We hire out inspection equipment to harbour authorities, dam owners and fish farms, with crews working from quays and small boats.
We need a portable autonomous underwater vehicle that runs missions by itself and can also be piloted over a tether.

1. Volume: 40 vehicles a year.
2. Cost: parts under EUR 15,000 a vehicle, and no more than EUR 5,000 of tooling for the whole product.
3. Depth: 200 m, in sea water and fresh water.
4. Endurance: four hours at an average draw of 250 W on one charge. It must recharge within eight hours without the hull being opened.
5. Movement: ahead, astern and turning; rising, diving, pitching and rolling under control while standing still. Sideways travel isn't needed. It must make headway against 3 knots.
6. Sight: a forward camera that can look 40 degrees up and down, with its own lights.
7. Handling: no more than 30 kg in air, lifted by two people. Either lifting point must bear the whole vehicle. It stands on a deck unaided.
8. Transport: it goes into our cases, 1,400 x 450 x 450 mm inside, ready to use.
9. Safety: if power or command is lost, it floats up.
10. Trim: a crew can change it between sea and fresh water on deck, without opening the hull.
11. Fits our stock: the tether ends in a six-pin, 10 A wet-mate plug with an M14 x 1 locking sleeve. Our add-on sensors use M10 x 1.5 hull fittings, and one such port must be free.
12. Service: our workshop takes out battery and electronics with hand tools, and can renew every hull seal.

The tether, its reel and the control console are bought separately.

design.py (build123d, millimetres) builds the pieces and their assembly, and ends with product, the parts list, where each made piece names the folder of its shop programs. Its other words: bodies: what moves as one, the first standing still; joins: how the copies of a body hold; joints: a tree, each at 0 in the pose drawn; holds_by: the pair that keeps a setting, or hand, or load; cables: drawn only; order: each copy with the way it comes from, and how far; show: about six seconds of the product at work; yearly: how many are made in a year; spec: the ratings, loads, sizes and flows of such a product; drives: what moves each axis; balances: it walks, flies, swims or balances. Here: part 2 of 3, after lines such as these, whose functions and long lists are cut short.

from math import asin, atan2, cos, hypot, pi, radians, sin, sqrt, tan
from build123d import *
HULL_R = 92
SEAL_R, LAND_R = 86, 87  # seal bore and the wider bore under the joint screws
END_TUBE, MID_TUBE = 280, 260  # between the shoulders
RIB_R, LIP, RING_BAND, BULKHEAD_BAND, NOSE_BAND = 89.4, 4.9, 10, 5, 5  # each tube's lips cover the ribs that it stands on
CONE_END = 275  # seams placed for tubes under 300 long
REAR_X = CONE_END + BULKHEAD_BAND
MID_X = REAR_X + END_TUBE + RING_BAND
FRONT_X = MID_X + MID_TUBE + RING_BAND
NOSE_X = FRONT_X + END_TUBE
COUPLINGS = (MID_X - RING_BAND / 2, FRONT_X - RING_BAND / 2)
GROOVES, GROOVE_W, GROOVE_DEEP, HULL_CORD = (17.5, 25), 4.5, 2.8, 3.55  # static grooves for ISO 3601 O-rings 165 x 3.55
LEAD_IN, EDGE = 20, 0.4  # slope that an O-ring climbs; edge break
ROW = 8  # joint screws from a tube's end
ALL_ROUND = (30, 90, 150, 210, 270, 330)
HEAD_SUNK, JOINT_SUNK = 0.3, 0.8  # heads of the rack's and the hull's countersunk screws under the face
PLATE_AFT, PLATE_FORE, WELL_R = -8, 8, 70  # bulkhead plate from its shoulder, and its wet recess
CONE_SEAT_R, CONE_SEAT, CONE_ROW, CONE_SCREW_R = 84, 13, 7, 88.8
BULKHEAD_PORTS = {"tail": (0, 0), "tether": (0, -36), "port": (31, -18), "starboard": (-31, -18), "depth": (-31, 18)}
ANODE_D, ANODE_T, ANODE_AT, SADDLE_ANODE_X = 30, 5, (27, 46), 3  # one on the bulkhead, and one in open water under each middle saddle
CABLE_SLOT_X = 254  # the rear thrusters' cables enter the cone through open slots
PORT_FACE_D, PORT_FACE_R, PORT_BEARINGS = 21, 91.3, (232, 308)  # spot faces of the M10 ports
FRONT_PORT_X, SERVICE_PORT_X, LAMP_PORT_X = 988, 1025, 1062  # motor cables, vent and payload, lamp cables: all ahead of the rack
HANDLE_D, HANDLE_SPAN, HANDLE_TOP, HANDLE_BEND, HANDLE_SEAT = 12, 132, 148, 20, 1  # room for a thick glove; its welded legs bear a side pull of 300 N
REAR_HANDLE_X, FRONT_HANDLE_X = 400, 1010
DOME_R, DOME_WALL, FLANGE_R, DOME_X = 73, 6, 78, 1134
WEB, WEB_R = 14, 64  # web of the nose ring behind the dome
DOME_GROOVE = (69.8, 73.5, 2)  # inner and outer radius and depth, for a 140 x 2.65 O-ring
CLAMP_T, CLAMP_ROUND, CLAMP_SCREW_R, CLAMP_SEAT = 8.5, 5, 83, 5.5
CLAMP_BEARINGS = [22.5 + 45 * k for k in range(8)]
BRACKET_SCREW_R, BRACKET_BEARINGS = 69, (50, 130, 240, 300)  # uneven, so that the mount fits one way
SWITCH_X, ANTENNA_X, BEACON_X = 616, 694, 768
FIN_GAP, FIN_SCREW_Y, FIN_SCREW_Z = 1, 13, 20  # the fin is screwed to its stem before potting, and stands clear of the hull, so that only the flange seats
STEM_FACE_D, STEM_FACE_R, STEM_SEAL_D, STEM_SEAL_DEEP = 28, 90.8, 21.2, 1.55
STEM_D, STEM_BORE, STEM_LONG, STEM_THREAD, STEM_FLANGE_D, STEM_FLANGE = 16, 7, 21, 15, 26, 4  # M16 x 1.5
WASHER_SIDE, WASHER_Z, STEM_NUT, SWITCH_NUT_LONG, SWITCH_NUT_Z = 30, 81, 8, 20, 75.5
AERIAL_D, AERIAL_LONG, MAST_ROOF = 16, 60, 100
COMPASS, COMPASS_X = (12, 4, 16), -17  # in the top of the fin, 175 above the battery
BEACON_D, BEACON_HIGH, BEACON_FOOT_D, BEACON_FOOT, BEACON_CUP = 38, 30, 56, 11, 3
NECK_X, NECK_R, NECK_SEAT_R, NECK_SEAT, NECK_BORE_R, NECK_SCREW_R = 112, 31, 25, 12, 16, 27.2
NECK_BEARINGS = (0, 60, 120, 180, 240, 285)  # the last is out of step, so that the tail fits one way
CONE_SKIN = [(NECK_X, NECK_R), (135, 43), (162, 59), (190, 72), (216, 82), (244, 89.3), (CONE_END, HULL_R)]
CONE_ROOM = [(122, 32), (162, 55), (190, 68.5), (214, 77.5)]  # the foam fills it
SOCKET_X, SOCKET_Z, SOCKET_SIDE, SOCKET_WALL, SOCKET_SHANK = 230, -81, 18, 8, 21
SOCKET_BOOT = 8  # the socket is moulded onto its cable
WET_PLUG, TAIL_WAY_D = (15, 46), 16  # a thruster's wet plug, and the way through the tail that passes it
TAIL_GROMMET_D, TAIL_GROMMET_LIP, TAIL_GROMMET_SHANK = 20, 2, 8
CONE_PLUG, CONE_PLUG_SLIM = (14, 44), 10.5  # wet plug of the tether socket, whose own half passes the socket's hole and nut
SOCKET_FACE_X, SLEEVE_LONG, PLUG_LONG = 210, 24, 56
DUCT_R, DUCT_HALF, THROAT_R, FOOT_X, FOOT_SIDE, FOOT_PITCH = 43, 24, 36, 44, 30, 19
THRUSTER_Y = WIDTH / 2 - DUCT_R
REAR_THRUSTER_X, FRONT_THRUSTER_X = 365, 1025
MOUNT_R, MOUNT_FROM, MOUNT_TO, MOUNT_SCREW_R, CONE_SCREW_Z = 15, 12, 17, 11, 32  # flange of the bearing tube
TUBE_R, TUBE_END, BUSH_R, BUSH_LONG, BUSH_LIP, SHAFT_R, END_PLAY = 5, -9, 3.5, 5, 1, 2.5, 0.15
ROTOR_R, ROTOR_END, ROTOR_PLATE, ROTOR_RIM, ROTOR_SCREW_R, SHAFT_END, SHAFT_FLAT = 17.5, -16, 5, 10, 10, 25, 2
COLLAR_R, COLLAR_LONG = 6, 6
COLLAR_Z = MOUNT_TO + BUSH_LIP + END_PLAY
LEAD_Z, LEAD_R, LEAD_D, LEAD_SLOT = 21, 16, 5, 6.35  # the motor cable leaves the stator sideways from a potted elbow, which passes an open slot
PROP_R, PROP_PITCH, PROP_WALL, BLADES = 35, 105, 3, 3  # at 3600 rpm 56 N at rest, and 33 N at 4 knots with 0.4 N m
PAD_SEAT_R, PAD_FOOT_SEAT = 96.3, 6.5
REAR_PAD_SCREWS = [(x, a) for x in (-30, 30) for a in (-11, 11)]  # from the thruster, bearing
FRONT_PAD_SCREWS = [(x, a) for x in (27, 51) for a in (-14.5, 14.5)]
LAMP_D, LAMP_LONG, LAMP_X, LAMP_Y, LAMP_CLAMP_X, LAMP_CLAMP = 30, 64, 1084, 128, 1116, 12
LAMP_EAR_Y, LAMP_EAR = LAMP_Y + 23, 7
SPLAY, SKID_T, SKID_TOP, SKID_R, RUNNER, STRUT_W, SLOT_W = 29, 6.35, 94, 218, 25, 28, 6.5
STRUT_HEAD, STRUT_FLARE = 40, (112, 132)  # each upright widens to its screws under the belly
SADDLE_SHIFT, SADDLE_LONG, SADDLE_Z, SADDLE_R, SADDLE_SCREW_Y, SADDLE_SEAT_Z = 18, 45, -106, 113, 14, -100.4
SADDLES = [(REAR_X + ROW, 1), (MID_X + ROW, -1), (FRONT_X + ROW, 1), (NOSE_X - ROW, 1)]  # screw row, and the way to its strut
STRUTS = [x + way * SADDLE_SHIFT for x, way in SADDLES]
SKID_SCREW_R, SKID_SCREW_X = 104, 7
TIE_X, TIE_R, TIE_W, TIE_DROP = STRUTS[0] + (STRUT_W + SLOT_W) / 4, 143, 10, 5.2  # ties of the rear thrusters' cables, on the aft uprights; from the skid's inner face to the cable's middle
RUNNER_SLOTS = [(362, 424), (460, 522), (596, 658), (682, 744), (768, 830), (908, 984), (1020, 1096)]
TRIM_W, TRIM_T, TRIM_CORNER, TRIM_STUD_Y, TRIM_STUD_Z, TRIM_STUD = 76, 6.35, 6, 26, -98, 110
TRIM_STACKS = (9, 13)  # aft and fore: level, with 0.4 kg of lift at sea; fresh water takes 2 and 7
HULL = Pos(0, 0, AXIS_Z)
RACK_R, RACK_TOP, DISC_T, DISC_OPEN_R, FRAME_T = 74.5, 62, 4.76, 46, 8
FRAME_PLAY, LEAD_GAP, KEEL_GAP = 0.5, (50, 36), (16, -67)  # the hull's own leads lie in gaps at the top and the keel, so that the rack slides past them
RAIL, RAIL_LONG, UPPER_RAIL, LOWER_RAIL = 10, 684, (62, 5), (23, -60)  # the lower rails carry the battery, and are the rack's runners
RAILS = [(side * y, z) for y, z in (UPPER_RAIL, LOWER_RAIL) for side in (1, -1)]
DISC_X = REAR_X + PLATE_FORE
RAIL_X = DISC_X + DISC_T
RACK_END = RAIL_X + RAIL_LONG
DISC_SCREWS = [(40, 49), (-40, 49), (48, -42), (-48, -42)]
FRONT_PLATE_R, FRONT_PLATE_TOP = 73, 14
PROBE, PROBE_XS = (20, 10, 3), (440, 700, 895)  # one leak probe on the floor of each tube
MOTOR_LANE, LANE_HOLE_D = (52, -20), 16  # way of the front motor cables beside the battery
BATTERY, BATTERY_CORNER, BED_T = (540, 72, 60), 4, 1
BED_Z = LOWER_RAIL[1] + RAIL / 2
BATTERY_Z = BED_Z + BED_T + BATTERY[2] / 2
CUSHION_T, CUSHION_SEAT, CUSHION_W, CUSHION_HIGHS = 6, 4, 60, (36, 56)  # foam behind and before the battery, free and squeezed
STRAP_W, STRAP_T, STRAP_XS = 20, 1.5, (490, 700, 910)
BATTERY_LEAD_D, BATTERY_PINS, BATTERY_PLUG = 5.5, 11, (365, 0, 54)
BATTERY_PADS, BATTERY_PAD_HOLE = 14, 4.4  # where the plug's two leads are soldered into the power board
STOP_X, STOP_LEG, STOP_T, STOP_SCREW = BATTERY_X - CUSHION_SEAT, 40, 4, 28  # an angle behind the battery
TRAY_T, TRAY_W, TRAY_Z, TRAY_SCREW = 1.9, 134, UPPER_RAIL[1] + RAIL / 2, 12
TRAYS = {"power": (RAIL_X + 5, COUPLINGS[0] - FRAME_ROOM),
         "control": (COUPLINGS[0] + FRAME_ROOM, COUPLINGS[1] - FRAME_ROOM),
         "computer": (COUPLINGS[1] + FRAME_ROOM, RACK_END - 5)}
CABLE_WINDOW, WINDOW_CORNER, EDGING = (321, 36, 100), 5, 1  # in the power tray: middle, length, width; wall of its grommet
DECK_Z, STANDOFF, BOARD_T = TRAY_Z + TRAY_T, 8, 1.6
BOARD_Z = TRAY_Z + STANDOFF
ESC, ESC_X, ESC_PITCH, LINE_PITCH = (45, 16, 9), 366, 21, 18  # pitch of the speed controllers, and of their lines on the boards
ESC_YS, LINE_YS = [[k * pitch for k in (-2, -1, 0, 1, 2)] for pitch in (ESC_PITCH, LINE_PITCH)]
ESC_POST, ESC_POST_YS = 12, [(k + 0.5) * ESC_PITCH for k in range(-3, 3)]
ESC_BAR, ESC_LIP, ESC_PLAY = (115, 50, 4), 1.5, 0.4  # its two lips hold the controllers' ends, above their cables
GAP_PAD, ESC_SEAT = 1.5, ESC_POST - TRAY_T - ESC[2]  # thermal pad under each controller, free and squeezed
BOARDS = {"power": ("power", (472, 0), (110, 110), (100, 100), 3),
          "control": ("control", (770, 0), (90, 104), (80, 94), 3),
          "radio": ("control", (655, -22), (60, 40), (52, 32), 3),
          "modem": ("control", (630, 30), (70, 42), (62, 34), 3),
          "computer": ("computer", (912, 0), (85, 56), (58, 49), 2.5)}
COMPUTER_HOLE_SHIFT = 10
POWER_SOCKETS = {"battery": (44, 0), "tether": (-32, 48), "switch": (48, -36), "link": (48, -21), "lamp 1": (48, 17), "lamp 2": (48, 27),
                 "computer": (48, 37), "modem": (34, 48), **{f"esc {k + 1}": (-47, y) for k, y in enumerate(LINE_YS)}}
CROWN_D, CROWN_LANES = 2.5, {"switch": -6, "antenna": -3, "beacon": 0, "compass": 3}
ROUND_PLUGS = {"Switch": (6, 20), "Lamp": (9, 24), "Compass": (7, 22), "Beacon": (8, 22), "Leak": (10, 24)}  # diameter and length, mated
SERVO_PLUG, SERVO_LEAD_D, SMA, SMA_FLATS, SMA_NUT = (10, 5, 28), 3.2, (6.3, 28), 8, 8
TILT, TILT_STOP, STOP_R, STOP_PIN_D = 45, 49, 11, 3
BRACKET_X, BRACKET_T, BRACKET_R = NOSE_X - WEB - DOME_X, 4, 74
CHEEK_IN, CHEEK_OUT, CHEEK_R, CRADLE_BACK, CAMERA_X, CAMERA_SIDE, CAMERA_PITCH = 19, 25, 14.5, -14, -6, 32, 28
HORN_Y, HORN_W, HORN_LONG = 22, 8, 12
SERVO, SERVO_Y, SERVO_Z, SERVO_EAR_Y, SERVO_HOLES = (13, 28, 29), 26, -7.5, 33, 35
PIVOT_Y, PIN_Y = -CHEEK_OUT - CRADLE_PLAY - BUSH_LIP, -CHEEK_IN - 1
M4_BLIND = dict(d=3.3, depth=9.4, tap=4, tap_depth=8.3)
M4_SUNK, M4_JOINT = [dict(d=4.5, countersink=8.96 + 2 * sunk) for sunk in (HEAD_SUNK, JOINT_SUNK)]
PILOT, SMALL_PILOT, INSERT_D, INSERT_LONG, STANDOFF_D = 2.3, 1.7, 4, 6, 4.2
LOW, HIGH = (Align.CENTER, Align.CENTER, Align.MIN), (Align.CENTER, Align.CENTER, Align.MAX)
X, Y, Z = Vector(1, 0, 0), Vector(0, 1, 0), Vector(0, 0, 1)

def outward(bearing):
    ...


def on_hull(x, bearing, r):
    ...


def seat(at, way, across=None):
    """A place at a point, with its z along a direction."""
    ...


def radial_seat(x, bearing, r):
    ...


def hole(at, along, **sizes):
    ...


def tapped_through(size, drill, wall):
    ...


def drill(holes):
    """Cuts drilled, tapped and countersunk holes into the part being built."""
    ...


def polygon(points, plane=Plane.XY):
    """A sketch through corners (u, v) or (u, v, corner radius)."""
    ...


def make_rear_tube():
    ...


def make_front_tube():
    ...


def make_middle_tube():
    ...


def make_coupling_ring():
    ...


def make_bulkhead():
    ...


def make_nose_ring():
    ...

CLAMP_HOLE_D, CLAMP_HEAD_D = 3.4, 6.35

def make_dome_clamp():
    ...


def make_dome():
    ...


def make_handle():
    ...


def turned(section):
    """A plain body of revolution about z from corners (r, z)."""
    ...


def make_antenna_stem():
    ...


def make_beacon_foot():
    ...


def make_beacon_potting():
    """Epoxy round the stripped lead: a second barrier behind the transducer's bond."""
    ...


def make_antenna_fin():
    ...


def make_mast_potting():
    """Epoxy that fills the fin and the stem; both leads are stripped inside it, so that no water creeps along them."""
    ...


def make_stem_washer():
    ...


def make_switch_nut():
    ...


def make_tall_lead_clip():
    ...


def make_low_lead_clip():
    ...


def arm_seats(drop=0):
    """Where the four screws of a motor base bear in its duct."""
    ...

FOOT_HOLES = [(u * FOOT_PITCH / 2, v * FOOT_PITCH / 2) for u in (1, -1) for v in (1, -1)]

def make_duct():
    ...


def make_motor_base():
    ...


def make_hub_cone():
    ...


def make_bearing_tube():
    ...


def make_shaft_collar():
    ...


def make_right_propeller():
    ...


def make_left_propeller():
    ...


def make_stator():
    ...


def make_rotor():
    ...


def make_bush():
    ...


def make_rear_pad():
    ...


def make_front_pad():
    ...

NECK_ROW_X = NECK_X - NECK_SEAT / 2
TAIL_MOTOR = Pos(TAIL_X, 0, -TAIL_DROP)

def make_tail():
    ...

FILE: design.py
def make_tail_grommet():
    """Slit along one side, so that it goes round the cable once the wet plug has passed; the way squeezes the slit shut."""
    bore, shank, flange, end = LEAD_D / 2, TAIL_WAY_D / 2, TAIL_GROMMET_D / 2, -TAIL_GROMMET_SHANK
    return turned([(bore, end), (shank - 1, end), (shank, end + 2), (shank, 0), (flange, 0), (flange, TAIL_GROMMET_LIP, 0.5), (bore, TAIL_GROMMET_LIP)])


def make_tail_cone():
    neck, seat_r = NECK_X - NECK_SEAT, CONE_SEAT_R + 0.3
    with BuildPart() as cone:
        with BuildSketch():
            with BuildLine():
                Spline(CONE_SKIN)
                Polyline(CONE_SKIN[-1], (CONE_END, seat_r + 1), (CONE_END - 1, seat_r), (CONE_END - 36, seat_r),
                         *CONE_ROOM[::-1], (CONE_ROOM[0][0], NECK_BORE_R), (neck, NECK_BORE_R),
                         (neck, NECK_SEAT_R - 1), (neck + 1, NECK_SEAT_R), (NECK_X, NECK_SEAT_R), CONE_SKIN[0])
            make_face()
        revolve(axis=Axis.X)
        with BuildSketch(Plane.XY.offset(SOCKET_Z + SOCKET_WALL)):  # blister round the tether socket
            with Locations((SOCKET_X, 0)):
                RectangleRounded(29, SOCKET_SIDE + 8, 6)
        extrude(amount=-SOCKET_WALL - 14)
        with Locations((SOCKET_X - 12, 0, SOCKET_Z)):
            Box(24 + SOCKET_SIDE + 0.6, SOCKET_SIDE + 0.6, 20, align=HIGH, mode=Mode.SUBTRACT)
        with Locations((SOCKET_X, 0, SOCKET_Z)):
            Cylinder(6.2, SOCKET_WALL, align=LOW, mode=Mode.SUBTRACT)
        with Locations([seat(on_hull(CONE_END - CONE_ROW, a, CONE_SCREW_R), outward(a), outward(a + 90)) for a in ALL_ROUND]):
            Cylinder(4.2, 6, align=LOW, mode=Mode.SUBTRACT)
            Cylinder(2.25, 6, align=HIGH, mode=Mode.SUBTRACT)
        with Locations([radial_seat(NECK_ROW_X, a, NECK_SEAT_R) for a in NECK_BEARINGS]):
            Cylinder(PILOT / 2, 20, mode=Mode.SUBTRACT)
        with Locations([radial_seat(CABLE_SLOT_X, a, CONE_SEAT_R) for a in (100, 270)]):  # vent and drain
            Cylinder(2.5, 16, mode=Mode.SUBTRACT)
        with BuildSketch():
            with Locations([(CONE_END, BULKHEAD_PORTS[name][0]) for name in ("port", "starboard")]):
                SlotCenterToCenter(2 * (CONE_END - CABLE_SLOT_X), LEAD_D + 1.5)
        extrude(amount=-HULL_R, mode=Mode.SUBTRACT)
    return cone.part


FOAM_BORE_R, FOAM_R, FOAM_SHOULDER = 20, -SOCKET_Z - SOCKET_WALL - 0.6, 201  # the core passes the tether socket's blister on its way in
FOAM_SECTION = [(CONE_ROOM[0][0], FOAM_BORE_R), *[(x, r - 0.15) for x, r in CONE_ROOM[:-1]], (FOAM_SHOULDER, FOAM_R), (CONE_ROOM[-1][0], FOAM_R), (CONE_ROOM[-1][0], FOAM_BORE_R)]


def make_buoyancy_core():
    with BuildPart() as core:
        revolve(polygon(FOAM_SECTION), Axis.X)
    return core.part


# ================================================================ skids
def skid_plane(side):
    """The middle plane of a skid: x along the hull, y away from its axis."""
    down = Vector(0, side * sin(radians(SPLAY)), -cos(radians(SPLAY)))
    return Plane((0, 0, 0), X, X.cross(down))


SKID_HOLES = [hole((x + dx, SKID_SCREW_R, SKID_T / 2), -Z, d=5.5, depth=SKID_T + 1) for x in STRUTS for dx in (SKID_SCREW_X, -SKID_SCREW_X)]


def skid_blank():
    """The plate as the laser leaves it."""
    half, top, (aft, second, third, fore) = STRUT_W / 2, SKID_R - RUNNER, STRUTS
    wide, (head, waist) = STRUT_HEAD / 2, STRUT_FLARE

    def upright(x):
        return [(x - half, waist, 30), (x - wide, head, 15), (x - wide, SKID_TOP, 2), (x + wide, SKID_TOP, 2), (x + wide, head, 15), (x + half, waist, 30)]
    outline = [*upright(aft), (aft + half, top, 44), *[p for x in (second, third) for p in ((x - half, top, 30), *upright(x), (x + half, top, 30))],
               (1100, top, 90), (1160, 156, 16), (fore - wide, head, 10), (fore - wide, SKID_TOP, 2), (fore + wide, SKID_TOP, 2), (fore + wide, 109, 8),
               (1180, 137, 20), (1238, 146, 15), (1192, 202, 70), (1110, SKID_R, 200), (330, SKID_R, 180), (264, 197, 40), (250, 167, 12), (aft - half, 153, 20)]
    with BuildPart() as skid:
        with BuildSketch():
            add(polygon(outline))
            for a, b in RUNNER_SLOTS:
                with Locations(((a + b) / 2, SKID_R - RUNNER / 2)):
                    SlotOverall(b - a, SLOT_W, mode=Mode.SUBTRACT)
            with Locations([(x, 157) for x in STRUTS[:-1]]):
                SlotOverall(62, SLOT_W, rotation=90, mode=Mode.SUBTRACT)
            with Locations((1162, 139)):
                SlotOverall(52, SLOT_W, rotation=42, mode=Mode.SUBTRACT)
            with Locations((1138, 195)):
                SlotOverall(44, SLOT_W, rotation=-20, mode=Mode.SUBTRACT)
        extrude(amount=SKID_T / 2, both=True)
    return skid.part


def make_skid():
    blank = skid_blank()
    with BuildPart() as skid:
        add(blank)
        chamfer(skid.faces().filter_by(Plane.XY).edges(), EDGE)  # outline and slots, on both faces
        drill(SKID_HOLES)
    return skid.part


def skid_face(side, r, x=0, out=-1):
    """A point on a skid's inner (-1) or outer (1) face, and the outward direction there."""
    plane = skid_plane(side)
    normal = plane.z_dir * side
    return X * x + plane.y_dir * r + normal * out * SKID_T / 2, normal


SADDLE_TO = STRUT_HEAD / 2
SADDLE_FROM = SADDLE_TO - SADDLE_LONG
SADDLE_SPOTS = [skid_face(side, SKID_SCREW_R, x) for side in (1, -1) for x in (SKID_SCREW_X, -SKID_SCREW_X)]
STUD_DEEP = 10
SADDLE_HOLES = ([hole(at, -normal, d=4.2, depth=12.2, tap=5, tap_depth=10.9) for at, normal in SADDLE_SPOTS] + [hole((SADDLE_ANODE_X, 0, SADDLE_Z), Z, **M4_BLIND)]
                + [hole((x, side * TRIM_STUD_Y, TRIM_STUD_Z), X * way, d=4.2, depth=STUD_DEEP + 2.5, tap=5, tap_depth=STUD_DEEP + 1.2)
                   for x, way in ((SADDLE_FROM, 1), (SADDLE_TO, -1)) for side in (1, -1)])
SADDLE_HOLE_D, SADDLE_HEAD_D = 5.5, 9.5


def make_saddle():
    top, normal = skid_face(1, sqrt(HULL_R ** 2 - SKID_T ** 2 / 4))
    toe = skid_face(1, SADDLE_R)[0]
    heel = toe - normal * (toe.Z - SADDLE_Z) / normal.Z
    port = [(p.Y, p.Z) for p in (top, toe, heel)]
    with BuildPart() as saddle:
        with BuildSketch(Plane.YZ.offset(SADDLE_FROM)):
            with BuildLine():
                Polyline(*port, *[(-y, z) for y, z in port[::-1]])
                ThreePointArc((-top.Y, top.Z), (0, -HULL_R), port[0])
            make_face()
        extrude(amount=SADDLE_LONG)
        with Locations([seat((-SADDLE_SHIFT, side * SADDLE_SCREW_Y, SADDLE_Z), -Z) for side in (1, -1)]):
            CounterBoreHole(SADDLE_HOLE_D / 2, SADDLE_HEAD_D / 2, SADDLE_SEAT_Z - SADDLE_Z)
        with Locations((-SADDLE_SHIFT, 0, SADDLE_Z)):  # the joint screw at the keel comes out through here
            Hole(SADDLE_HEAD_D / 2)
        drill(SADDLE_HOLES)
    return saddle.part


def make_trim_weight():
    with BuildPart() as weight:
        with BuildSketch() as outline:
            with Locations((0, SADDLE_Z + 15)):
                Rectangle(TRIM_W, 30)
            Circle(HULL_R + 1, mode=Mode.SUBTRACT)
            fillet(outline.vertices().group_by(Axis.Y)[0], TRIM_CORNER)
            fillet(outline.vertices().group_by(Axis.Y)[-1], 1.5)
            with Locations([(side * TRIM_STUD_Y, TRIM_STUD_Z) for side in (1, -1)]):
                Circle(2.75, mode=Mode.SUBTRACT)
        extrude(amount=TRIM_T)
    return weight.part


# ================================================================ rack (discs and frames lie flat: x is the hull's y, y its z)
def rack_outline():
    with BuildSketch() as sketch:
        Circle(RACK_R)
        with Locations((0, RACK_TOP + 20)):  # passes under the nuts of antenna and beacon
            Rectangle(2 * RACK_R, 40, mode=Mode.SUBTRACT)
        with Locations((0, RACK_TOP)):  # passes the lead clips, though the rack be rolled 12 degrees
            Rectangle(LEAD_GAP[0], 2 * (RACK_TOP - LEAD_GAP[1]), mode=Mode.SUBTRACT)
    return sketch.sketch


RAIL_END_HOLES = [hole((y, z, 0), Z, depth=DISC_T + 1, **M4_SUNK) for y, z in RAILS]
DISC_HOLES = RAIL_END_HOLES + [hole((y, z, 0), Z, d=4.5, depth=DISC_T + 1) for y, z in DISC_SCREWS]


def make_end_disc():
    with BuildPart() as disc:
        with BuildSketch():
            add(rack_outline())
            Circle(DISC_OPEN_R, mode=Mode.SUBTRACT)
        extrude(amount=DISC_T)
        drill(DISC_HOLES)
    return disc.part


def cable_ways():
    """Cuts the keel gap and the holes for the front motor cables in the sketch being built."""
    wide, top = KEEL_GAP
    with Locations((0, top - 10)):
        RectangleRounded(wide, 20, 2, mode=Mode.SUBTRACT)
    with Locations([(side * MOTOR_LANE[0], MOTOR_LANE[1]) for side in (1, -1)]):
        Circle(LANE_HOLE_D / 2, mode=Mode.SUBTRACT)


def make_front_plate():
    """Backs the whole end of the battery."""
    with BuildPart() as plate:
        with BuildSketch() as outline:
            Circle(FRONT_PLATE_R)
            with Locations((0, FRONT_PLATE_TOP + RACK_R / 2)):
                Rectangle(2 * RACK_R, RACK_R, mode=Mode.SUBTRACT)
            fillet(outline.vertices().group_by(Axis.Y)[-1], 3)
            cable_ways()
        extrude(amount=DISC_T)
        drill(RAIL_END_HOLES)
    return plate.part


def make_rack_frame():
    play = FRAME_PLAY
    with BuildPart() as frame:
        with BuildSketch():
            add(rack_outline())
            with Locations((0, BATTERY_Z)):  # the battery touches no edge of it
                RectangleRounded(BATTERY[1] + 3 * BED_T, BATTERY[2] + 3 * BED_T, BATTERY_CORNER, mode=Mode.SUBTRACT)
            with Locations([(y, z) for y, z in RAILS]):
                Rectangle(RAIL + play, RAIL + play, mode=Mode.SUBTRACT)
            cable_ways()
            with BuildSketch(mode=Mode.SUBTRACT) as window:  # for the cables above the trays
                Circle(RACK_R - 7)
                with Locations((0, (BOARD_Z + RACK_TOP - 6) / 2)):
                    Rectangle(2 * RACK_R, RACK_TOP - 6 - BOARD_Z, mode=Mode.INTERSECT)
                fillet(window.vertices(), 3)
        extrude(amount=FRAME_T / 2, both=True)
    return frame.part


def tray_screws(name):
    aft, fore = TRAYS[name]
    return [(x, side * UPPER_RAIL[0]) for x in (aft + TRAY_SCREW, fore - TRAY_SCREW) for side in (1, -1)]


def rail_holes(xs, size, drill_d):
    ends = [hole((x, 0, 0), X * way, **dict(M4_BLIND, depth=9.8, tap_depth=8.7)) for x, way in ((0, 1), (RAIL_LONG, -1))]
    return ends + [hole((x - RAIL_X, 0, RAIL / 2), -Z, **tapped_through(size, drill_d, RAIL)) for x in xs]


UPPER_RAIL_HOLES = rail_holes([x for name in TRAYS for x, y in tray_screws(name) if y > 0], 3, 2.5)
LOWER_RAIL_HOLES = rail_holes([STOP_X - STOP_SCREW], 4, 3.3)
STOP_HOLES = [hole((CUSHION_W / 2 + side * LOWER_RAIL[0], STOP_SCREW, STOP_T), -Z, d=4.5, depth=STOP_T + 1) for side in (1, -1)]


def bar(length, holes):
    with BuildPart() as part:
        with BuildSketch(Plane.YZ):
            Rectangle(RAIL, RAIL)
        extrude(amount=length)
        drill(holes)
    return part.part


def make_upper_rail():
    return bar(RAIL_LONG, UPPER_RAIL_HOLES)


def make_lower_rail():
    return bar(RAIL_LONG, LOWER_RAIL_HOLES)


def make_battery_stop():
    with BuildPart() as stop:
        extrude(polygon([(0, 0), (STOP_LEG, 0), (STOP_LEG, STOP_T), (STOP_T, STOP_T), (STOP_T, STOP_LEG), (0, STOP_LEG)], Plane.YZ), CUSHION_W, dir=X)
        drill(STOP_HOLES)
    return stop.part


def board_holes(name):
    """A board's four holes, from its middle."""
    long, wide = BOARDS[name][3]
    shift = COMPUTER_HOLE_SHIFT * (name == "computer")
    return [(shift + u * long / 2, v * wide / 2) for u in (1, -1) for v in (1, -1)]


def posts(name):
    x, y = BOARDS[name][1]
    return [(x + u, y + v) for u, v in board_holes(name)]


def tray_holes(name):
    """Reamed seats of the clinched standoffs."""
    spots = [at for board, row in BOARDS.items() if row[0] == name for at in posts(board)] + [(ESC_X, y) for y in ESC_POST_YS if name == "power"]
    return [hole((x, y, TRAY_T), -Z, d=4, depth=TRAY_T + 3, ream=STANDOFF_D) for x, y in spots]


def tray(name, windows):
    aft, fore = TRAYS[name]
    with BuildPart() as part:
        with BuildSketch():
            with Locations(((aft + fore) / 2, 0)):
                RectangleRounded(fore - aft, TRAY_W, 2)
            for x, long, wide in windows:
                with Locations((x, 0)):
                    RectangleRounded(long, wide, WINDOW_CORNER, mode=Mode.SUBTRACT)
            with Locations(tray_screws(name)):
                Circle(1.7, mode=Mode.SUBTRACT)
            with Locations([h["at"][:2] for h in tray_holes(name)]):
                Circle(STANDOFF_D / 2, mode=Mode.SUBTRACT)
        extrude(amount=TRAY_T)
    return part.part


def make_power_tray():
    return tray("power", [CABLE_WINDOW])


def make_control_tray():
    return tray("control", [(BOARDS["control"][1][0], 60, 70)])


def make_computer_tray():
    return tray("computer", [(BOARDS["computer"][1][0] + COMPUTER_HOLE_SHIFT, 40, 34)])


def make_controller_clamp():
    """Lies along x, with the floor of its channel at z = 0."""
    with BuildPart() as clamp:
        with Locations((0, 0, -ESC_LIP)):
            Box(*ESC_BAR, align=LOW)
        Box(ESC_BAR[0], ESC[0] + ESC_PLAY, ESC_LIP, align=HIGH, mode=Mode.SUBTRACT)
        with Locations([(x, 0) for x in ESC_POST_YS]):
            Hole(CLAMP_HOLE_D / 2)
    return clamp.part


def board(name, blocks=()):
    """A circuit board, with the larger parts (x, y, length, width, height) of a bought module."""
    with BuildPart() as part:
        with BuildSketch():
            RectangleRounded(*BOARDS[name][2], 3)
            with Locations(board_holes(name)):
                Circle(BOARDS[name][4] / 2 + 0.1, mode=Mode.SUBTRACT)
        extrude(amount=BOARD_T)
        for x, y, long, wide, high in blocks:
            with Locations((x, y, BOARD_T)):
                Box(long, wide, high, align=LOW)
    return part.part


def make_power_board():
    bare = board("power")
    with BuildPart() as part:
        add(bare)
        with Locations(POWER_SOCKETS["battery"]), GridLocations(0, BATTERY_PADS, 1, 2):
            Hole(BATTERY_PAD_HOLE / 2)
    return part.part


def make_control_board():
    return board("control")


# ================================================================ camera mount
SERVO_SCREWS = [SERVO_Z + side * SERVO_HOLES / 2 for side in (1, -1)]
CAMERA_HOLES = [(u * CAMERA_PITCH / 2, v * CAMERA_PITCH / 2) for u in (1, -1) for v in (1, -1)]


def make_camera_bracket():
    with BuildPart() as bracket:
        with BuildSketch(Plane.YZ.offset(BRACKET_X)):
            Circle(BRACKET_R)
            RectangleRounded(2 * CHEEK_OUT - 2, 84, 10, mode=Mode.SUBTRACT)
            with Locations((45, -25), (-45, -25)):
                Circle(8, mode=Mode.SUBTRACT)
            with Locations([(p.Y, p.Z) for a in BRACKET_BEARINGS for p in [outward(a) * BRACKET_SCREW_R]]):
                Circle(1.7, mode=Mode.SUBTRACT)
        extrude(amount=-BRACKET_T)
        with BuildSketch(Plane.YZ.offset(BRACKET_X)):  # pilot in the nose ring's bore
            Circle(WEB_R - 0.3)
            Circle(WEB_R - 2.7, mode=Mode.SUBTRACT)
        extrude(amount=2.5)
        with BuildSketch(Plane.XZ.offset(-SERVO_EAR_Y)):  # servo arm
            add(polygon([(BRACKET_X, -32), (12, -30, 5), (12, 16, 5), (BRACKET_X, 22)]))
            with Locations((0, SERVO_Z)):
                Rectangle(SERVO[0] + 0.4, SERVO[2] + 0.4, mode=Mode.SUBTRACT)
            with Locations([(0, z) for z in SERVO_SCREWS]):
                Circle(SMALL_PILOT / 2, mode=Mode.SUBTRACT)
        extrude(amount=5)
        with BuildSketch(Plane.XZ.offset(-PIVOT_Y)):  # pivot arm, with the arc slot that ends the tilt
            add(polygon([(BRACKET_X, -22), (9, -12, 8), (9, 12, 8), (BRACKET_X, 22)]))
            Circle(BUSH_R + 0.1, mode=Mode.SUBTRACT)  # the bush lies free, captive by its flange
            with BuildLine(mode=Mode.PRIVATE) as way:
                CenterArc((0, 0), STOP_R, 180 - TILT_STOP, 2 * TILT_STOP)
            SlotArc(way.edge(), 3.8, mode=Mode.SUBTRACT)
        extrude(amount=BUSH_LONG)
    return bracket.part


def make_camera_cradle():
    with BuildPart() as cradle:
        extrude(polygon([(CRADLE_BACK, -18, 2), (9, -CHEEK_R, 6), (9, CHEEK_R, 6), (CRADLE_BACK, 18, 2)], Plane.XZ), CHEEK_OUT, both=True)
        with Locations((CRADLE_BACK + 4 + 15, 0, 0)):
            Box(30, 2 * CHEEK_IN, 40, mode=Mode.SUBTRACT)
        with Locations([seat((CAMERA_X, y, z), X) for y, z in CAMERA_HOLES]):
            Cylinder(2.6, 5, align=HIGH)
            Cylinder(SMALL_PILOT / 2, 10, align=HIGH, mode=Mode.SUBTRACT)
        with Locations(seat((CRADLE_BACK, 0, 0), X)):  # cable way
            Cylinder(7, 10, mode=Mode.SUBTRACT)
        with BuildSketch(Plane.XZ.offset(-HORN_Y)):  # slot for the servo's horn
            with Locations((0, -15)):
                SlotCenterToCenter(30, HORN_W + 0.25, rotation=90)
        extrude(amount=-5, mode=Mode.SUBTRACT)
        with Locations(seat((0, CHEEK_IN, 0), Y)):
            Cylinder(1.35, 4, align=LOW, mode=Mode.SUBTRACT)
        for x, d in ((0, 2 * SHAFT_R), (-STOP_R, STOP_PIN_D)):  # seats for the bonded pins
            with Locations(seat((x, PIN_Y, 0), -Y)):
                Cylinder(d / 2 + 0.05, 7, align=LOW, mode=Mode.SUBTRACT)
        with Locations(seat((0, PIN_Y, 0), Y)):  # a straight key reaches the horn screw through here
            Cylinder(2, 2, align=LOW, mode=Mode.SUBTRACT)
    return cradle.part


# ================================================================ bought units
def make_servo_case():
    with BuildPart() as case:
        with Locations((0, SERVO_Y + SERVO[1] / 2, SERVO_Z)):
            Box(*SERVO)
        with Locations((0, SERVO_EAR_Y + 1, SERVO_Z)):
            Box(SERVO[0], 2, SERVO_HOLES + 5)
        with Locations([seat((0, SERVO_EAR_Y, z), Y) for z in SERVO_SCREWS]):
            Cylinder(1.2, 2, align=LOW, mode=Mode.SUBTRACT)
        with Locations(seat((0, SERVO_Y, 0), Y)):
            Cylinder(3.03, 8, align=LOW, mode=Mode.SUBTRACT)
    return case.part


def make_servo_horn():
    with BuildPart() as horn:
        with BuildSketch(Plane.XZ.offset(-HORN_Y)):
            with Locations((0, -HORN_LONG / 2)):
                SlotCenterToCenter(HORN_LONG, HORN_W, rotation=90)
        extrude(amount=-3)
        with Locations(seat((0, HORN_Y, 0), Y)):
            Cylinder(3, SERVO_Y + 8 - HORN_Y, align=LOW)
            Cylinder(1.25, 7, align=LOW, mode=Mode.SUBTRACT)
    return horn.part


def make_camera():
    with BuildPart() as camera:
        with BuildSketch():
            RectangleRounded(CAMERA_SIDE, CAMERA_SIDE, 2)
            with Locations(CAMERA_HOLES):
                Circle(1.2, mode=Mode.SUBTRACT)
        extrude(amount=BOARD_T)
        Box(17, 17, 9, align=LOW)
        Box(9, 5, 4, align=HIGH)
        revolve(polygon([(0, 9), (6, 9), (6, 20), (9, 22), (9, 28), (7, 28), (6, 26.5), (0, 27.5)], Plane.XZ), Axis.Z)
    return camera.part


def make_antenna_element():
    return turned([(0, 0), (AERIAL_D / 2, 0), (AERIAL_D / 2, AERIAL_LONG), (0, AERIAL_LONG)])


def make_compass():
    with BuildPart() as compass:
        Box(*COMPASS, align=HIGH)
    return compass.part


def make_beacon_transducer():
    r = BEACON_D / 2
    return turned([(0, 0), (r, 0, 1), (r, BEACON_CUP + 1), (r - 1.5, BEACON_HIGH, 2), (0, BEACON_HIGH)])


def make_lamp():
    r = LAMP_D / 2
    with BuildPart() as lamp:
        revolve(polygon([(0, 0), (r - 3, 0), (r, 3), (r, LAMP_LONG - 16), (r + 2, LAMP_LONG - 14), (r + 2, LAMP_LONG - 1), (r + 1, LAMP_LONG),
                         (r - 2, LAMP_LONG), (r - 2, LAMP_LONG - 6), (0, LAMP_LONG - 6)], Plane.XZ), Axis.Z)
        for z in (14, 18, 22):  # cooling grooves
            revolve(polygon([(r - 1, z), (r + 1, z), (r + 1, z + 1.5), (r - 1, z + 1.5)], Plane.XZ), Axis.Z, mode=Mode.SUBTRACT)
    return lamp.part


def make_lamp_glass():
    return turned([(0, LAMP_LONG - 6), (LAMP_D / 2 - 2, LAMP_LONG - 6), (LAMP_D / 2 - 2, LAMP_LONG - 1), (0, LAMP_LONG - 1)])


PORT_THREAD, PORT_HEX, PORT_GROOVE = 16, 6, 1.15  # M10 x 1.5 fittings with an 11 x 1.5 face O-ring


def port_fitting(cap_d, cap_high, bore=0.0, bore_deep=None):
    with BuildPart() as fitting:
        with BuildSketch():
            RegularPolygon(8.5, 6, major_radius=False)
        extrude(amount=PORT_HEX)
        with BuildSketch():
            Circle(7.4)
            Circle(5.5, mode=Mode.SUBTRACT)
        extrude(amount=PORT_GROOVE, mode=Mode.SUBTRACT)
        Cylinder(5, PORT_THREAD, align=HIGH)
        with Locations((0, 0, PORT_HEX)):
            Cylinder(cap_d / 2, cap_high, align=LOW)
        chamfer(fitting.faces().sort_by(Axis.Z)[-1].edges(), 0.8)
        if bore:
            with Locations((0, 0, PORT_HEX + cap_high)):
                Hole(bore / 2, bore_deep)
    return fitting.part


def make_power_knob():
    with BuildPart() as knob:
        revolve(polygon([(0, 4), (2.47, 4), (2.47, 14), (9, 14), (9, 27, 2), (0, 27)], Plane.XZ), Axis.Z)
        with PolarLocations(9.6, 8):
            with Locations((0, 0, 20)):
                Cylinder(1.6, 16, mode=Mode.SUBTRACT)
    return knob.part


SOCKET_NOSE = Vector(SOCKET_FACE_X - SOCKET_X, 0, -SOCKET_SIDE / 2)  # the locking sleeve screws on here, M14 x 1


def make_tether_socket():
    with BuildPart() as socket:
        with Locations(((SOCKET_FACE_X - SOCKET_X + SOCKET_SIDE / 2) / 2, 0, 0)):
            Box(SOCKET_X - SOCKET_FACE_X + SOCKET_SIDE / 2, SOCKET_SIDE, SOCKET_SIDE, align=HIGH)
        fillet(socket.edges().filter_by(Axis.X).group_by(Axis.Z)[0], 6)
        Cylinder(6, SOCKET_SHANK, align=LOW)
        with Locations((0, 0, SOCKET_SHANK)):
            Cone(5, 3.5, SOCKET_BOOT, align=LOW)
        with Locations(seat(SOCKET_NOSE, -X)):
            Cylinder(7, 10, align=LOW)
    return socket.part


def make_locking_sleeve():
    return turned([(7, 0), (8.7, 0), (8.7, SLEEVE_LONG - 4), (7, SLEEVE_LONG), (5.5, SLEEVE_LONG), (5.5, SLEEVE_LONG - 4), (7, SLEEVE_LONG - 4)])


def make_tether_plug():
    end = SLEEVE_LONG + PLUG_LONG
    return turned([(0, 10), (6.9, 10), (6.9, SLEEVE_LONG - 4), (5.5, SLEEVE_LONG - 4), (5.5, end - 14), (7, end - 10), (7, end, 3), (0, end)])


def make_battery():
    with BuildPart() as battery:
        Box(*BATTERY)
        fillet(battery.edges().filter_by(Axis.X), BATTERY_CORNER)
    return battery.part


def make_speed_controller():
    with BuildPart() as controller:
        Box(*ESC, align=LOW)
        fillet(controller.edges().filter_by(Axis.X), 1)
    return controller.part


def make_thermal_pad():
    with BuildPart() as pad:
        Box(*ESC[:2], GAP_PAD, align=LOW)
    return pad.part


def make_battery_cushion(high):
    with BuildPart() as cushion:
        Box(CUSHION_T, CUSHION_W, high, align=(Align.MIN, Align.CENTER, Align.MIN))
    return cushion.part


def make_battery_bed():
    with BuildPart() as strip:
        Box(BATTERY[0], RAIL, BED_T, align=(Align.MIN, Align.CENTER, Align.MIN))
    return strip.part

def make_battery_strap():
    """A loop round the battery and both lower rails."""
    y, top, rail_y, rail_z = BATTERY[1] / 2, BATTERY_Z + BATTERY[2] / 2, LOWER_RAIL[0] + RAIL / 2, BED_Z - RAIL
    out, up = y - BATTERY_CORNER - rail_y, BED_Z + BED_T + BATTERY_CORNER - rail_z
    knee = rail_z + (y - rail_y) * tan(atan2(up, out) - asin(BATTERY_CORNER / hypot(out, up)))
    side = [(y, top, BATTERY_CORNER), (y, knee, BATTERY_CORNER), (rail_y, rail_z)]
    inside = polygon([*side, *[(-u, *rest) for u, *rest in side[::-1]]], Plane.YZ)
    with BuildPart() as strap:
        extrude(offset(inside, STRAP_T, mode=Mode.PRIVATE), STRAP_W / 2, both=True)
        extrude(inside, STRAP_W, both=True, mode=Mode.SUBTRACT)
    return strap.part


def make_cable_tie():
    """A strap crossed into two loops: one through an upright's slot and round its fore web, with the skid's inner face at z = 0, and one round a cable along x."""
    web, bore = (STRUT_W - SLOT_W) / 2, LEAD_D / 2 + 0.3
    with BuildPart() as tie:
        with BuildSketch(Plane.XZ):
            with Locations((0, SKID_T / 2)):
                RectangleRounded(web + 2 * STRAP_T, SKID_T + 2 * STRAP_T, STRAP_T)
                Rectangle(web, SKID_T, mode=Mode.SUBTRACT)
        extrude(amount=TIE_W / 2, both=True)
        with Locations((0, 0, -TIE_DROP)):
            Cylinder(bore + STRAP_T, TIE_W, rotation=(0, 90, 0))
            Cylinder(bore, TIE_W, rotation=(0, 90, 0), mode=Mode.SUBTRACT)
    return tie.part


def make_battery_plug():
    """A mated XT90 pair."""
    with BuildPart() as plug:
        with BuildSketch(Plane.YZ):
            RectangleRounded(21, 10.5, 3)
            with Locations([(side * BATTERY_PINS / 2, 0) for side in (1, -1)]):
                Circle(BATTERY_LEAD_D / 2, mode=Mode.SUBTRACT)
        extrude(amount=25, both=True)
    return plug.part


def make_edge_grommet():
    long, wide = CABLE_WINDOW[1:]
    with BuildPart() as grommet:
        for grow, z, high in ((2, -EDGING, EDGING), (0, 0, TRAY_T), (2, TRAY_T, EDGING)):  # lip, web, lip
            with BuildSketch(Plane.XY.offset(z)):
                RectangleRounded(long + 2 * grow, wide + 2 * grow, WINDOW_CORNER + grow)
                RectangleRounded(long - 2 * EDGING, wide - 2 * EDGING, WINDOW_CORNER - EDGING, mode=Mode.SUBTRACT)
            extrude(amount=high)
    return grommet.part


def make_cable_grommet():
    """A flange on one side of the front plate, and a sloping bead that is pushed through it."""
    groove = LANE_HOLE_D / 2
    bore, flange, bead = groove - 3, groove + 2, groove + 0.7
    return turned([(bore, -2), (flange, -2, 1), (flange, 0), (groove, 0), (groove, DISC_T), (bead, DISC_T), (bead, DISC_T + 1), (groove - 1, DISC_T + 3), (bore, DISC_T + 3)])


def inline_plug(d, length, cable_d):
    """A mated plug and socket on a cable."""
    r, half = d / 2, length / 2
    return turned([(cable_d / 2, -half), (r - 1, -half), (r, 4 - half), (r, half - 4), (r - 1, half), (cable_d / 2, half)])


def make_tether_lead_plug():
    """A mated wet plug: the slim half on the tether socket's lead, the half with the locking sleeve on the bulkhead's."""
    bore, slim, r, half = LEAD_D / 2, CONE_PLUG_SLIM / 2, CONE_PLUG[0] / 2, CONE_PLUG[1] / 2
    return turned([(bore, -half), (slim - 1, -half), (slim, 4 - half), (slim, -4), (r, -4), (r, half - 4), (r - 1, half), (bore, half)])


def make_antenna_plug():
    """A mated SMA pair with its coupling nut."""
    with BuildPart() as plug:
        with BuildSketch():
            RegularPolygon(SMA_FLATS / 2, 6, major_radius=False)
        extrude(amount=SMA_NUT / 2, both=True)
        Cylinder(SMA[0] / 2, SMA[1])
        Hole(CROWN_D / 2)
    return plug.part


def make_servo_plug():
    """A mated flat servo plug in its locking clip."""
    with BuildPart() as plug:
        with BuildSketch():
            RectangleRounded(*SERVO_PLUG[:2], 1)
            Circle(SERVO_LEAD_D / 2, mode=Mode.SUBTRACT)
        extrude(amount=SERVO_PLUG[2] / 2, both=True)
    return plug.part


def make_leak_probe():
    """A sponge on an adhesive back, which follows the tube's bore."""
    with BuildPart() as probe:
        with Locations((0, 0, -SEAL_R)):
            Box(*PROBE, align=LOW)
        Cylinder(SEAL_R, 2 * PROBE[0], rotation=(0, 90, 0), mode=Mode.INTERSECT)
    return probe.part


def screw(d, length, head, key, pointed=False):
    """A screw from the corners (r, z) of its head, with a socket of that size."""
    tip = [(0.1 * d, -length), (d / 2, 0.8 * d - length)] if pointed else [(0.38 * d, -length), (d / 2, 0.12 * d - length)]
    top = head[-1][1]
    with BuildPart() as part:
        revolve(polygon([(0, -length), *tip, *head, (0, top)], Plane.XZ), Axis.Z)
        with BuildSketch(Plane.XY.offset(top)):
            if key:
                RegularPolygon(key / 2, 6, major_radius=False)
            else:
                Rectangle(d, d / 4)
                Rectangle(d / 4, d)
        extrude(amount=-0.4 * d, mode=Mode.SUBTRACT)
    return part.part


def cap_screw(d, length):
    r, key = {2.5: (2.25, 2), 3: (2.75, 2.5), 4: (3.5, 3), 5: (4.25, 4)}[d]
    return screw(d, length, [(d / 2, 0), (r, 0), (r, 0.9 * d), (r - 0.1 * d, d)], key)


def button_screw(d, length):
    r, high = 0.95 * d, 0.55 * d
    return screw(d, length, [(d / 2, 0), (r, 0), (r, 0.15 * high), (0.9 * r, 0.4 * high), (0.42 * r, high)], {3: 2, 4: 2.5, 5: 3}[d])


def sunk_screw(d, length):
    return screw(d, length, [(d / 2, -0.62 * d), (1.12 * d, 0)], 2.5)


def pan_screw(d, length, r, high, pointed=True):
    return screw(d, length, [(d / 2, 0), (r, 0), (r, 0.55 * high), (0.65 * r, high)], 0, pointed)


def hex_nut(d, flats, high):
    with BuildPart() as nut:
        with BuildSketch():
            RegularPolygon(flats / 2, 6, major_radius=False)
            Circle(d / 2, mode=Mode.SUBTRACT)
        extrude(amount=high)
    return nut.part


def lock_nut():
    with BuildPart() as nut:
        add(hex_nut(5, 8, 4.7))
        revolve(polygon([(2.5, 4.7), (3.75, 4.7), (3.2, 6.2), (2.5, 6.2)], Plane.XZ), Axis.Z)
    return nut.part


def sleeve(bore, outside, low, high):
    return turned([(bore / 2, low), (outside / 2, low), (outside / 2, high), (bore / 2, high)])


def dowel(d, length):
    c = d / 10
    return turned([(0, 0), (d / 2 - c, 0), (d / 2, c), (d / 2, length - c), (d / 2 - c, length), (0, length)])


def threaded_rod(d, length):
    c = 0.12 * d
    return turned([(0, -length), (d / 2 - c, -length), (d / 2, c - length), (d / 2, 0), (0, 0)])


def o_ring(bore, cord):
    with BuildPart() as ring:
        Torus((bore + cord) / 2, cord / 2)
    return ring.part


# ================================================================ places
SIDES = (1, -1)  # port, starboard
ALONG_X = Rot(0, 90, 0)
FLANKS = [HULL * Pos(x, 0, 0) * Rot(turn, 0, 0) for x in (REAR_THRUSTER_X, FRONT_THRUSTER_X) for turn in (0, 180)]
THRUSTERS = ["port rear", "starboard rear", "port front", "starboard front", "tail"]
DUCTS = [HULL * seat((x, side * THRUSTER_Y, 0), way, -Y * side) for x, way in ((REAR_THRUSTER_X, X), (FRONT_THRUSTER_X, -Z)) for side in SIDES]
MOTORS = [*DUCTS[:2], *[HULL * seat((FRONT_THRUSTER_X, side * THRUSTER_Y, 0), -Z, -X) for side in SIDES], HULL * TAIL_MOTOR]
PROPELLERS = ["Right propeller-1", "Left propeller-1", "Right propeller-2", "Left propeller-2", "Right propeller-3"]
MOUNT = HULL * Pos(DOME_X, 0, 0)
STEMS = [HULL * Pos(x, 0, STEM_FACE_R) for x in (ANTENNA_X, BEACON_X)]
SWITCH = HULL * Pos(SWITCH_X, 0, PORT_FACE_R)
SOCKET = HULL * Pos(SOCKET_X, 0, SOCKET_Z)
PLUG = SOCKET * seat(SOCKET_NOSE, -X)
LAMPS = [HULL * seat((LAMP_X, side * LAMP_Y, 0), X) for side in SIDES]
WET_PORTS = {name: HULL * seat((REAR_X + PLATE_AFT, y, z), -X) for name, (y, z) in BULKHEAD_PORTS.items()}
PAYLOAD_PORT, VENT_PORT = [HULL * radial_seat(SERVICE_PORT_X, a, PORT_FACE_R) for a in PORT_BEARINGS]  # in reach on the closed vehicle
DISCS = [HULL * seat((DISC_X, 0, 0), X, Y), HULL * seat((RACK_END + DISC_T, 0, 0), -X, -Y)]
SADDLE_PLACES = [HULL * Pos(x, 0, 0) * Rot(0, 0, 90 - 90 * way) for x, (row, way) in zip(STRUTS, SADDLES)]
JOINT_ROWS = [x for aft, long in ((REAR_X, END_TUBE), (MID_X, MID_TUBE), (FRONT_X, END_TUBE)) for x in (aft + ROW, aft + long - ROW)]
ANODES = [HULL * seat((REAR_X + PLATE_AFT, *ANODE_AT), -X), *[at * seat((SADDLE_ANODE_X, 0, SADDLE_Z), -Z) for at in SADDLE_PLACES[1:3]]]
TRIM_FACES = [HULL * seat((STRUTS[0] + SADDLE_TO, 0, 0), X, Y), HULL * seat((STRUTS[-1] + SADDLE_FROM, 0, 0), -X, -Y)]
STUDS = [(at * Pos(side * TRIM_STUD_Y, TRIM_STUD_Z), count * TRIM_T) for at, count in zip(TRIM_FACES, TRIM_STACKS) for side in SIDES]
CABLE_TIES = [HULL * seat(*skid_face(side, TIE_R, TIE_X), X) for side in SIDES]
SHOULDERS = [(REAR_X, 1), (MID_X - RING_BAND, -1), (MID_X, 1), (FRONT_X - RING_BAND, -1), (FRONT_X, 1), (NOSE_X, -1)]
M3_BOARDS = ["power", "control", "radio", "modem"]
PENETRATORS = ([HULL * radial_seat(x, a, PORT_FACE_R) for x in (FRONT_PORT_X, LAMP_PORT_X) for a in PORT_BEARINGS]
               + [WET_PORTS[name] for name in ("tail", "tether", "port", "starboard")])
# In-line plugs: every lead between the rack and the hull has one behind the nose, and each rear thruster a wet one under the belly
MOTOR_PLUGS = [(1015, side * MOTOR_LANE[0], MOTOR_LANE[1]) for side in SIDES]
LEAD_PLUGS = {"lamp 1": (995, 13, 31), "lamp 2": (995, 27, 31), "servo": (995, -22, 34), "switch": (1010, -30, 52), "antenna": (1010, -40, 48),
              "compass": (1010, 28, 53), "beacon": (1010, 38, 53), "leak": (1010, -8, 22)}
WET_RUNS = [(Vector(408, side * 104, -54), Vector(338, side * 76, -88)) for side in SIDES]
# The tail thruster and the tether socket each have a wet plug in the cone, on a loop that lets the cone be held 150 off the bulkhead
TAIL_RUN, TETHER_RUN = (Vector(224, 45, 52), Vector(224, -45, 52)), (Vector(236, 60, 38), Vector(226, 58, -48))

# Small parts in numbers; each comes out along its own z
AT = {
    "Hull O-ring": [HULL * seat((x + way * (s + GROOVE_W / 2), 0, 0), X * way) for x, way in SHOULDERS for s in GROOVES],
    "Joint screw": [HULL * radial_seat(x, a, HULL_R - JOINT_SUNK) for x in JOINT_ROWS for a in ALL_ROUND],
    "Penetrator": PENETRATORS,
    "Port O-ring": [at * Pos(0, 0, PORT_GROOVE / 2) for at in (*PENETRATORS, WET_PORTS["depth"], VENT_PORT, PAYLOAD_PORT, SWITCH)],
    "Dome screw": [HULL * seat(on_hull(NOSE_X + NOSE_BAND + CLAMP_SEAT, a, CLAMP_SCREW_R), X) for a in CLAMP_BEARINGS],
    "Cone screw": [HULL * radial_seat(CONE_END - CONE_ROW, a, CONE_SCREW_R) for a in ALL_ROUND],
    "Neck screw": [HULL * radial_seat(NECK_ROW_X, a, NECK_SCREW_R) for a in NECK_BEARINGS],
    "Bush": [at * end for at in MOTORS for end in (Pos(0, 0, MOUNT_TO), seat((0, 0, TUBE_END), -Z))] + [MOUNT * seat((0, PIVOT_Y, 0), Y)],
    "Collar screw": [at * seat((-SHAFT_FLAT - 4, 0, COLLAR_Z + COLLAR_LONG / 2), -X) for at in MOTORS],
    "Propeller screw": [at * seat((side * ROTOR_SCREW_R, 0, ROTOR_END - PROP_WALL), -Z) for at in MOTORS for side in SIDES],
    "Hub screw": [at * Pos(0, side * MOUNT_SCREW_R, CONE_SCREW_Z) for at in MOTORS for side in SIDES],
    "Arm screw": [at * place for at in MOTORS for place in arm_seats()],
    "Insert": ([at * seat((FOOT_X, y, z), X) for at in DUCTS for y, z in FOOT_HOLES]
               + [at * seat((LAMP_CLAMP_X - FRONT_THRUSTER_X, LAMP_EAR_Y, -LAMP_EAR), -Z) for at in FLANKS[2:]]),
    "Duct screw": [at * seat((FOOT_X + PAD_FOOT_SEAT, y, z), X) for at in DUCTS for y, z in FOOT_HOLES],
    "Pad screw with thread lock": [at * radial_seat(x, a, PAD_SEAT_R) for at, screws in zip(FLANKS, [REAR_PAD_SCREWS] * 2 + [FRONT_PAD_SCREWS] * 2) for x, a in screws],
    "Lamp screw": [at * Pos(LAMP_CLAMP_X - FRONT_THRUSTER_X, LAMP_EAR_Y, LAMP_EAR) for at in FLANKS[2:]],
    "Saddle screw": [at * seat((-SADDLE_SHIFT, side * SADDLE_SCREW_Y, SADDLE_SEAT_Z), -Z) for at in SADDLE_PLACES for side in SIDES],
    "Skid screw": [HULL * seat(*skid_face(side, SKID_SCREW_R, h["at"][0], 1)) for side in SIDES for h in SKID_HOLES],
    "Rail screw": [at * seat((y, z, HEAD_SUNK), -Z) for at in DISCS for y, z in RAILS],
    "Rack screw": [DISCS[0] * Pos(y, z, DISC_T) for y, z in DISC_SCREWS],
    "Stop screw": [HULL * Pos(STOP_X - STOP_SCREW, side * LOWER_RAIL[0], BED_Z + STOP_T) for side in SIDES],
    "Anode": ANODES,
    "Anode screw": [at * Pos(0, 0, ANODE_T) for at in ANODES],
    "Trim stud": [at * Pos(0, 0, TRIM_STUD - STUD_DEEP) for at, stack in STUDS],
    "Trim weight": [at * Pos(0, 0, k * TRIM_T) for at, count in zip(TRIM_FACES, TRIM_STACKS) for k in range(count)],
    "Trim nut": [at * Pos(0, 0, stack) for at, stack in STUDS],
    "Fin screw": [STEMS[0] * seat((0, side * FIN_SCREW_Y, FIN_SCREW_Z), Y * side) for side in SIDES],
    "Tray screw with thread lock": [HULL * Pos(x, y, DECK_Z) for name in TRAYS for x, y in tray_screws(name)],
    "Standoff": [HULL * Pos(x, y, TRAY_Z) for name in M3_BOARDS for x, y in posts(name)],
    "Computer standoff": [HULL * Pos(x, y, TRAY_Z) for x, y in posts("computer")],
    "Board screw": [HULL * Pos(x, y, BOARD_Z + BOARD_T) for name in M3_BOARDS for x, y in posts(name)],
    "Computer screw": [HULL * Pos(x, y, BOARD_Z + BOARD_T) for x, y in posts("computer")],
    "Thermal pad": [HULL * Pos(ESC_X, y, DECK_Z) for y in ESC_YS],
    "Speed controller": [HULL * Pos(ESC_X, y, DECK_Z + ESC_SEAT) for y in ESC_YS],
    "Controller standoff": [HULL * Pos(ESC_X, y, TRAY_Z) for y in ESC_POST_YS],
    "Controller screw": [HULL * Pos(ESC_X, y, TRAY_Z + ESC_POST + ESC_BAR[2] - ESC_LIP) for y in ESC_POST_YS],
    "Bracket screw": [MOUNT * seat(on_hull(BRACKET_X - BRACKET_T, a, BRACKET_SCREW_R), -X) for a in BRACKET_BEARINGS],
    "Servo screw": [MOUNT * seat((0, SERVO_EAR_Y + 2, z), Y) for z in SERVO_SCREWS],
    "Camera screw": [MOUNT * seat((CAMERA_X + BOARD_T, y, z), X) for y, z in CAMERA_HOLES],
}


def board_place(name):
    return HULL * Pos(*BOARDS[name][1], BOARD_Z)


def plug_place(name):
    return HULL * seat(LEAD_PLUGS[name], X, Y)


def along_run(start, end):
    return HULL * seat((start + end) / 2, end - start)


if __name__ == "__main__":
    handle, coupling, skid, saddle, washer = make_handle(), make_coupling_ring(), make_skid(), make_saddle(), make_stem_washer()
    duct, base, hub_cone, bearing_tube, collar = make_duct(), make_motor_base(), make_hub_cone(), make_bearing_tube(), make_shaft_collar()
    stator, rotor, bush, right, left = make_stator(), make_rotor(), make_bush(), make_right_propeller(), make_left_propeller()
    rear_pad, front_pad, lamp, glass = make_rear_pad(), make_front_pad(), make_lamp(), make_lamp_glass()
    frame, upper, lower, stop, bed, strap = make_rack_frame(), make_upper_rail(), make_lower_rail(), make_battery_stop(), make_battery_bed(), make_battery_strap()
    weight, stud, nut, anode = make_trim_weight(), threaded_rod(5, TRIM_STUD), lock_nut(), sleeve(4.5, ANODE_D, 0, ANODE_T)
    controller, gap_pad, probe, penetrator = make_speed_controller(), make_thermal_pad(), make_leak_probe(), port_fitting(13, 6, LEAD_D + 0.3)
    hull_seal = o_ring(2 * SEAL_R - GROOVE_DEEP - HULL_CORD, HULL_CORD)  # stretched on its groove
    port_seal, stem_seal, stem_nut = o_ring(11, 1.5), o_ring(STEM_D, 2), hex_nut(STEM_D, 24, STEM_NUT)
    m4_sunk, m3x12, m3x20, m4x12, m5x20 = sunk_screw(4, 12), cap_screw(3, 12), cap_screw(3, 20), cap_screw(4, 12), cap_screw(5, 20)
    short_sunk, m4x10 = sunk_screw(4, 10), cap_screw(4, 10)
    m3_button, m4_button, m5_button, m3x10 = button_screw(3, 8), button_screw(4, 12), button_screw(5, 16), cap_screw(3, 10)
    tapping, small_tapping, m25_pan = pan_screw(2.9, 9.5, 2.75, 2.4), pan_screw(2.2, 6.5, 2.1, 1.8), pan_screw(2.5, 6, 2.5, 2.1, False)
    set_screw, insert, tie = screw(3, 4, [(1.5, 0)], 1.5), sleeve(3, INSERT_D, -INSERT_LONG, 0), make_cable_tie()
    motor_plug, lamp_plug, wet_plug = inline_plug(11, 22, LEAD_D), inline_plug(*ROUND_PLUGS["Lamp"], 4), inline_plug(*WET_PLUG, LEAD_D)
    tall_clip, low_clip, post = make_tall_lead_clip(), make_low_lead_clip(), sleeve(3, STANDOFF_D, 0, ESC_POST)
    standoff, small_standoff, grommet = sleeve(3, STANDOFF_D, 0, STANDOFF), sleeve(2.5, STANDOFF_D, 0, STANDOFF), make_cable_grommet()
    assembly = Compound(children=[
        HULL * Pos(MID_X, 0, 0) * make_middle_tube(),  # Middle tube-1
        HULL * Pos(REAR_X, 0, 0) * make_rear_tube(),  # Rear tube-1
        HULL * Pos(FRONT_X, 0, 0) * make_front_tube(),  # Front tube-1
        *[HULL * Pos(x, 0, HULL_R - HANDLE_SEAT) * handle for x in (REAR_HANDLE_X, FRONT_HANDLE_X)],  # Handle
        *[HULL * Pos(x, 0, 0) * coupling for x in COUPLINGS],  # Coupling ring
        HULL * Pos(REAR_X, 0, 0) * make_bulkhead(),  # Bulkhead-1
        HULL * Pos(NOSE_X, 0, 0) * make_nose_ring(),  # Nose ring-1
        *[at * hull_seal for at in AT["Hull O-ring"]],  # Hull O-ring
        *[at * short_sunk for at in AT["Joint screw"]],  # Joint screw
        HULL * Pos(NOSE_X - DOME_GROOVE[2] / 2, 0, 0) * ALONG_X * o_ring(140, 2.65),  # Dome O-ring-1
        HULL * Pos(NOSE_X, 0, 0) * make_dome(),  # Dome-1
        HULL * Pos(NOSE_X + NOSE_BAND, 0, 0) * make_dome_clamp(),  # Dome clamp-1
        *[at * m3x12 for at in AT["Dome screw"]],  # Dome screw
        *[at * penetrator for at in AT["Penetrator"]],  # Penetrator
        *[at * port_seal for at in AT["Port O-ring"]],  # Port O-ring
        WET_PORTS["depth"] * port_fitting(14, 3, 3.5, 2),  # Depth sensor-1
        VENT_PORT * port_fitting(16, 10, 5, 4),  # Vacuum vent valve-1
        PAYLOAD_PORT * port_fitting(13, 1.5),  # Payload port plug-1
        *[at * anode for at in AT["Anode"]],  # Anode
        *[at * m4x12 for at in AT["Anode screw"]],  # Anode screw
        SWITCH * port_fitting(10, 8, 5, 10),  # Power switch-1
        SWITCH * make_power_knob(),  # Power knob-1
        HULL * Pos(SWITCH_X, 0, SWITCH_NUT_Z) * make_switch_nut(),  # Switch nut-1
        STEMS[0] * make_antenna_stem(),  # Antenna stem-1
        STEMS[0] * Pos(0, 0, MAST_ROOF - AERIAL_LONG) * make_antenna_element(),  # Antenna element-1
        STEMS[0] * Pos(COMPASS_X, 0, MAST_ROOF) * make_compass(),  # Compass-1
        STEMS[0] * make_mast_potting(),  # Mast potting-1
        *[at * m3_button for at in AT["Fin screw"]],  # Fin screw
        STEMS[0] * make_antenna_fin(),  # Antenna fin-1
        STEMS[1] * make_beacon_foot(),  # Beacon foot-1
        STEMS[1] * Pos(0, 0, BEACON_FOOT - BEACON_CUP) * make_beacon_transducer(),  # Beacon transducer-1
        STEMS[1] * make_beacon_potting(),  # Beacon potting-1
        *[at * Pos(0, 0, -STEM_SEAL_DEEP / 2) * stem_seal for at in STEMS],  # Stem O-ring
        *[at * Pos(0, 0, WASHER_Z - STEM_FACE_R) * washer for at in STEMS],  # Stem washer
        *[at * Pos(0, 0, WASHER_Z - STEM_FACE_R - STEM_NUT) * stem_nut for at in STEMS],  # Stem nut
        HULL * make_tail_cone(),  # Tail cone-1
        HULL * make_buoyancy_core(),  # Buoyancy core-1
        *[at * m4_button for at in AT["Cone screw"]],  # Cone screw
        SOCKET * make_tether_socket(),  # Tether socket-1
        SOCKET * Pos(0, 0, SOCKET_WALL) * hex_nut(12, 18, 10.8),  # Socket nut-1
        PLUG * make_tether_plug(),  # Tether plug-1
        PLUG * make_locking_sleeve(),  # Locking sleeve-1
        HULL * make_tail(),  # Tail-1
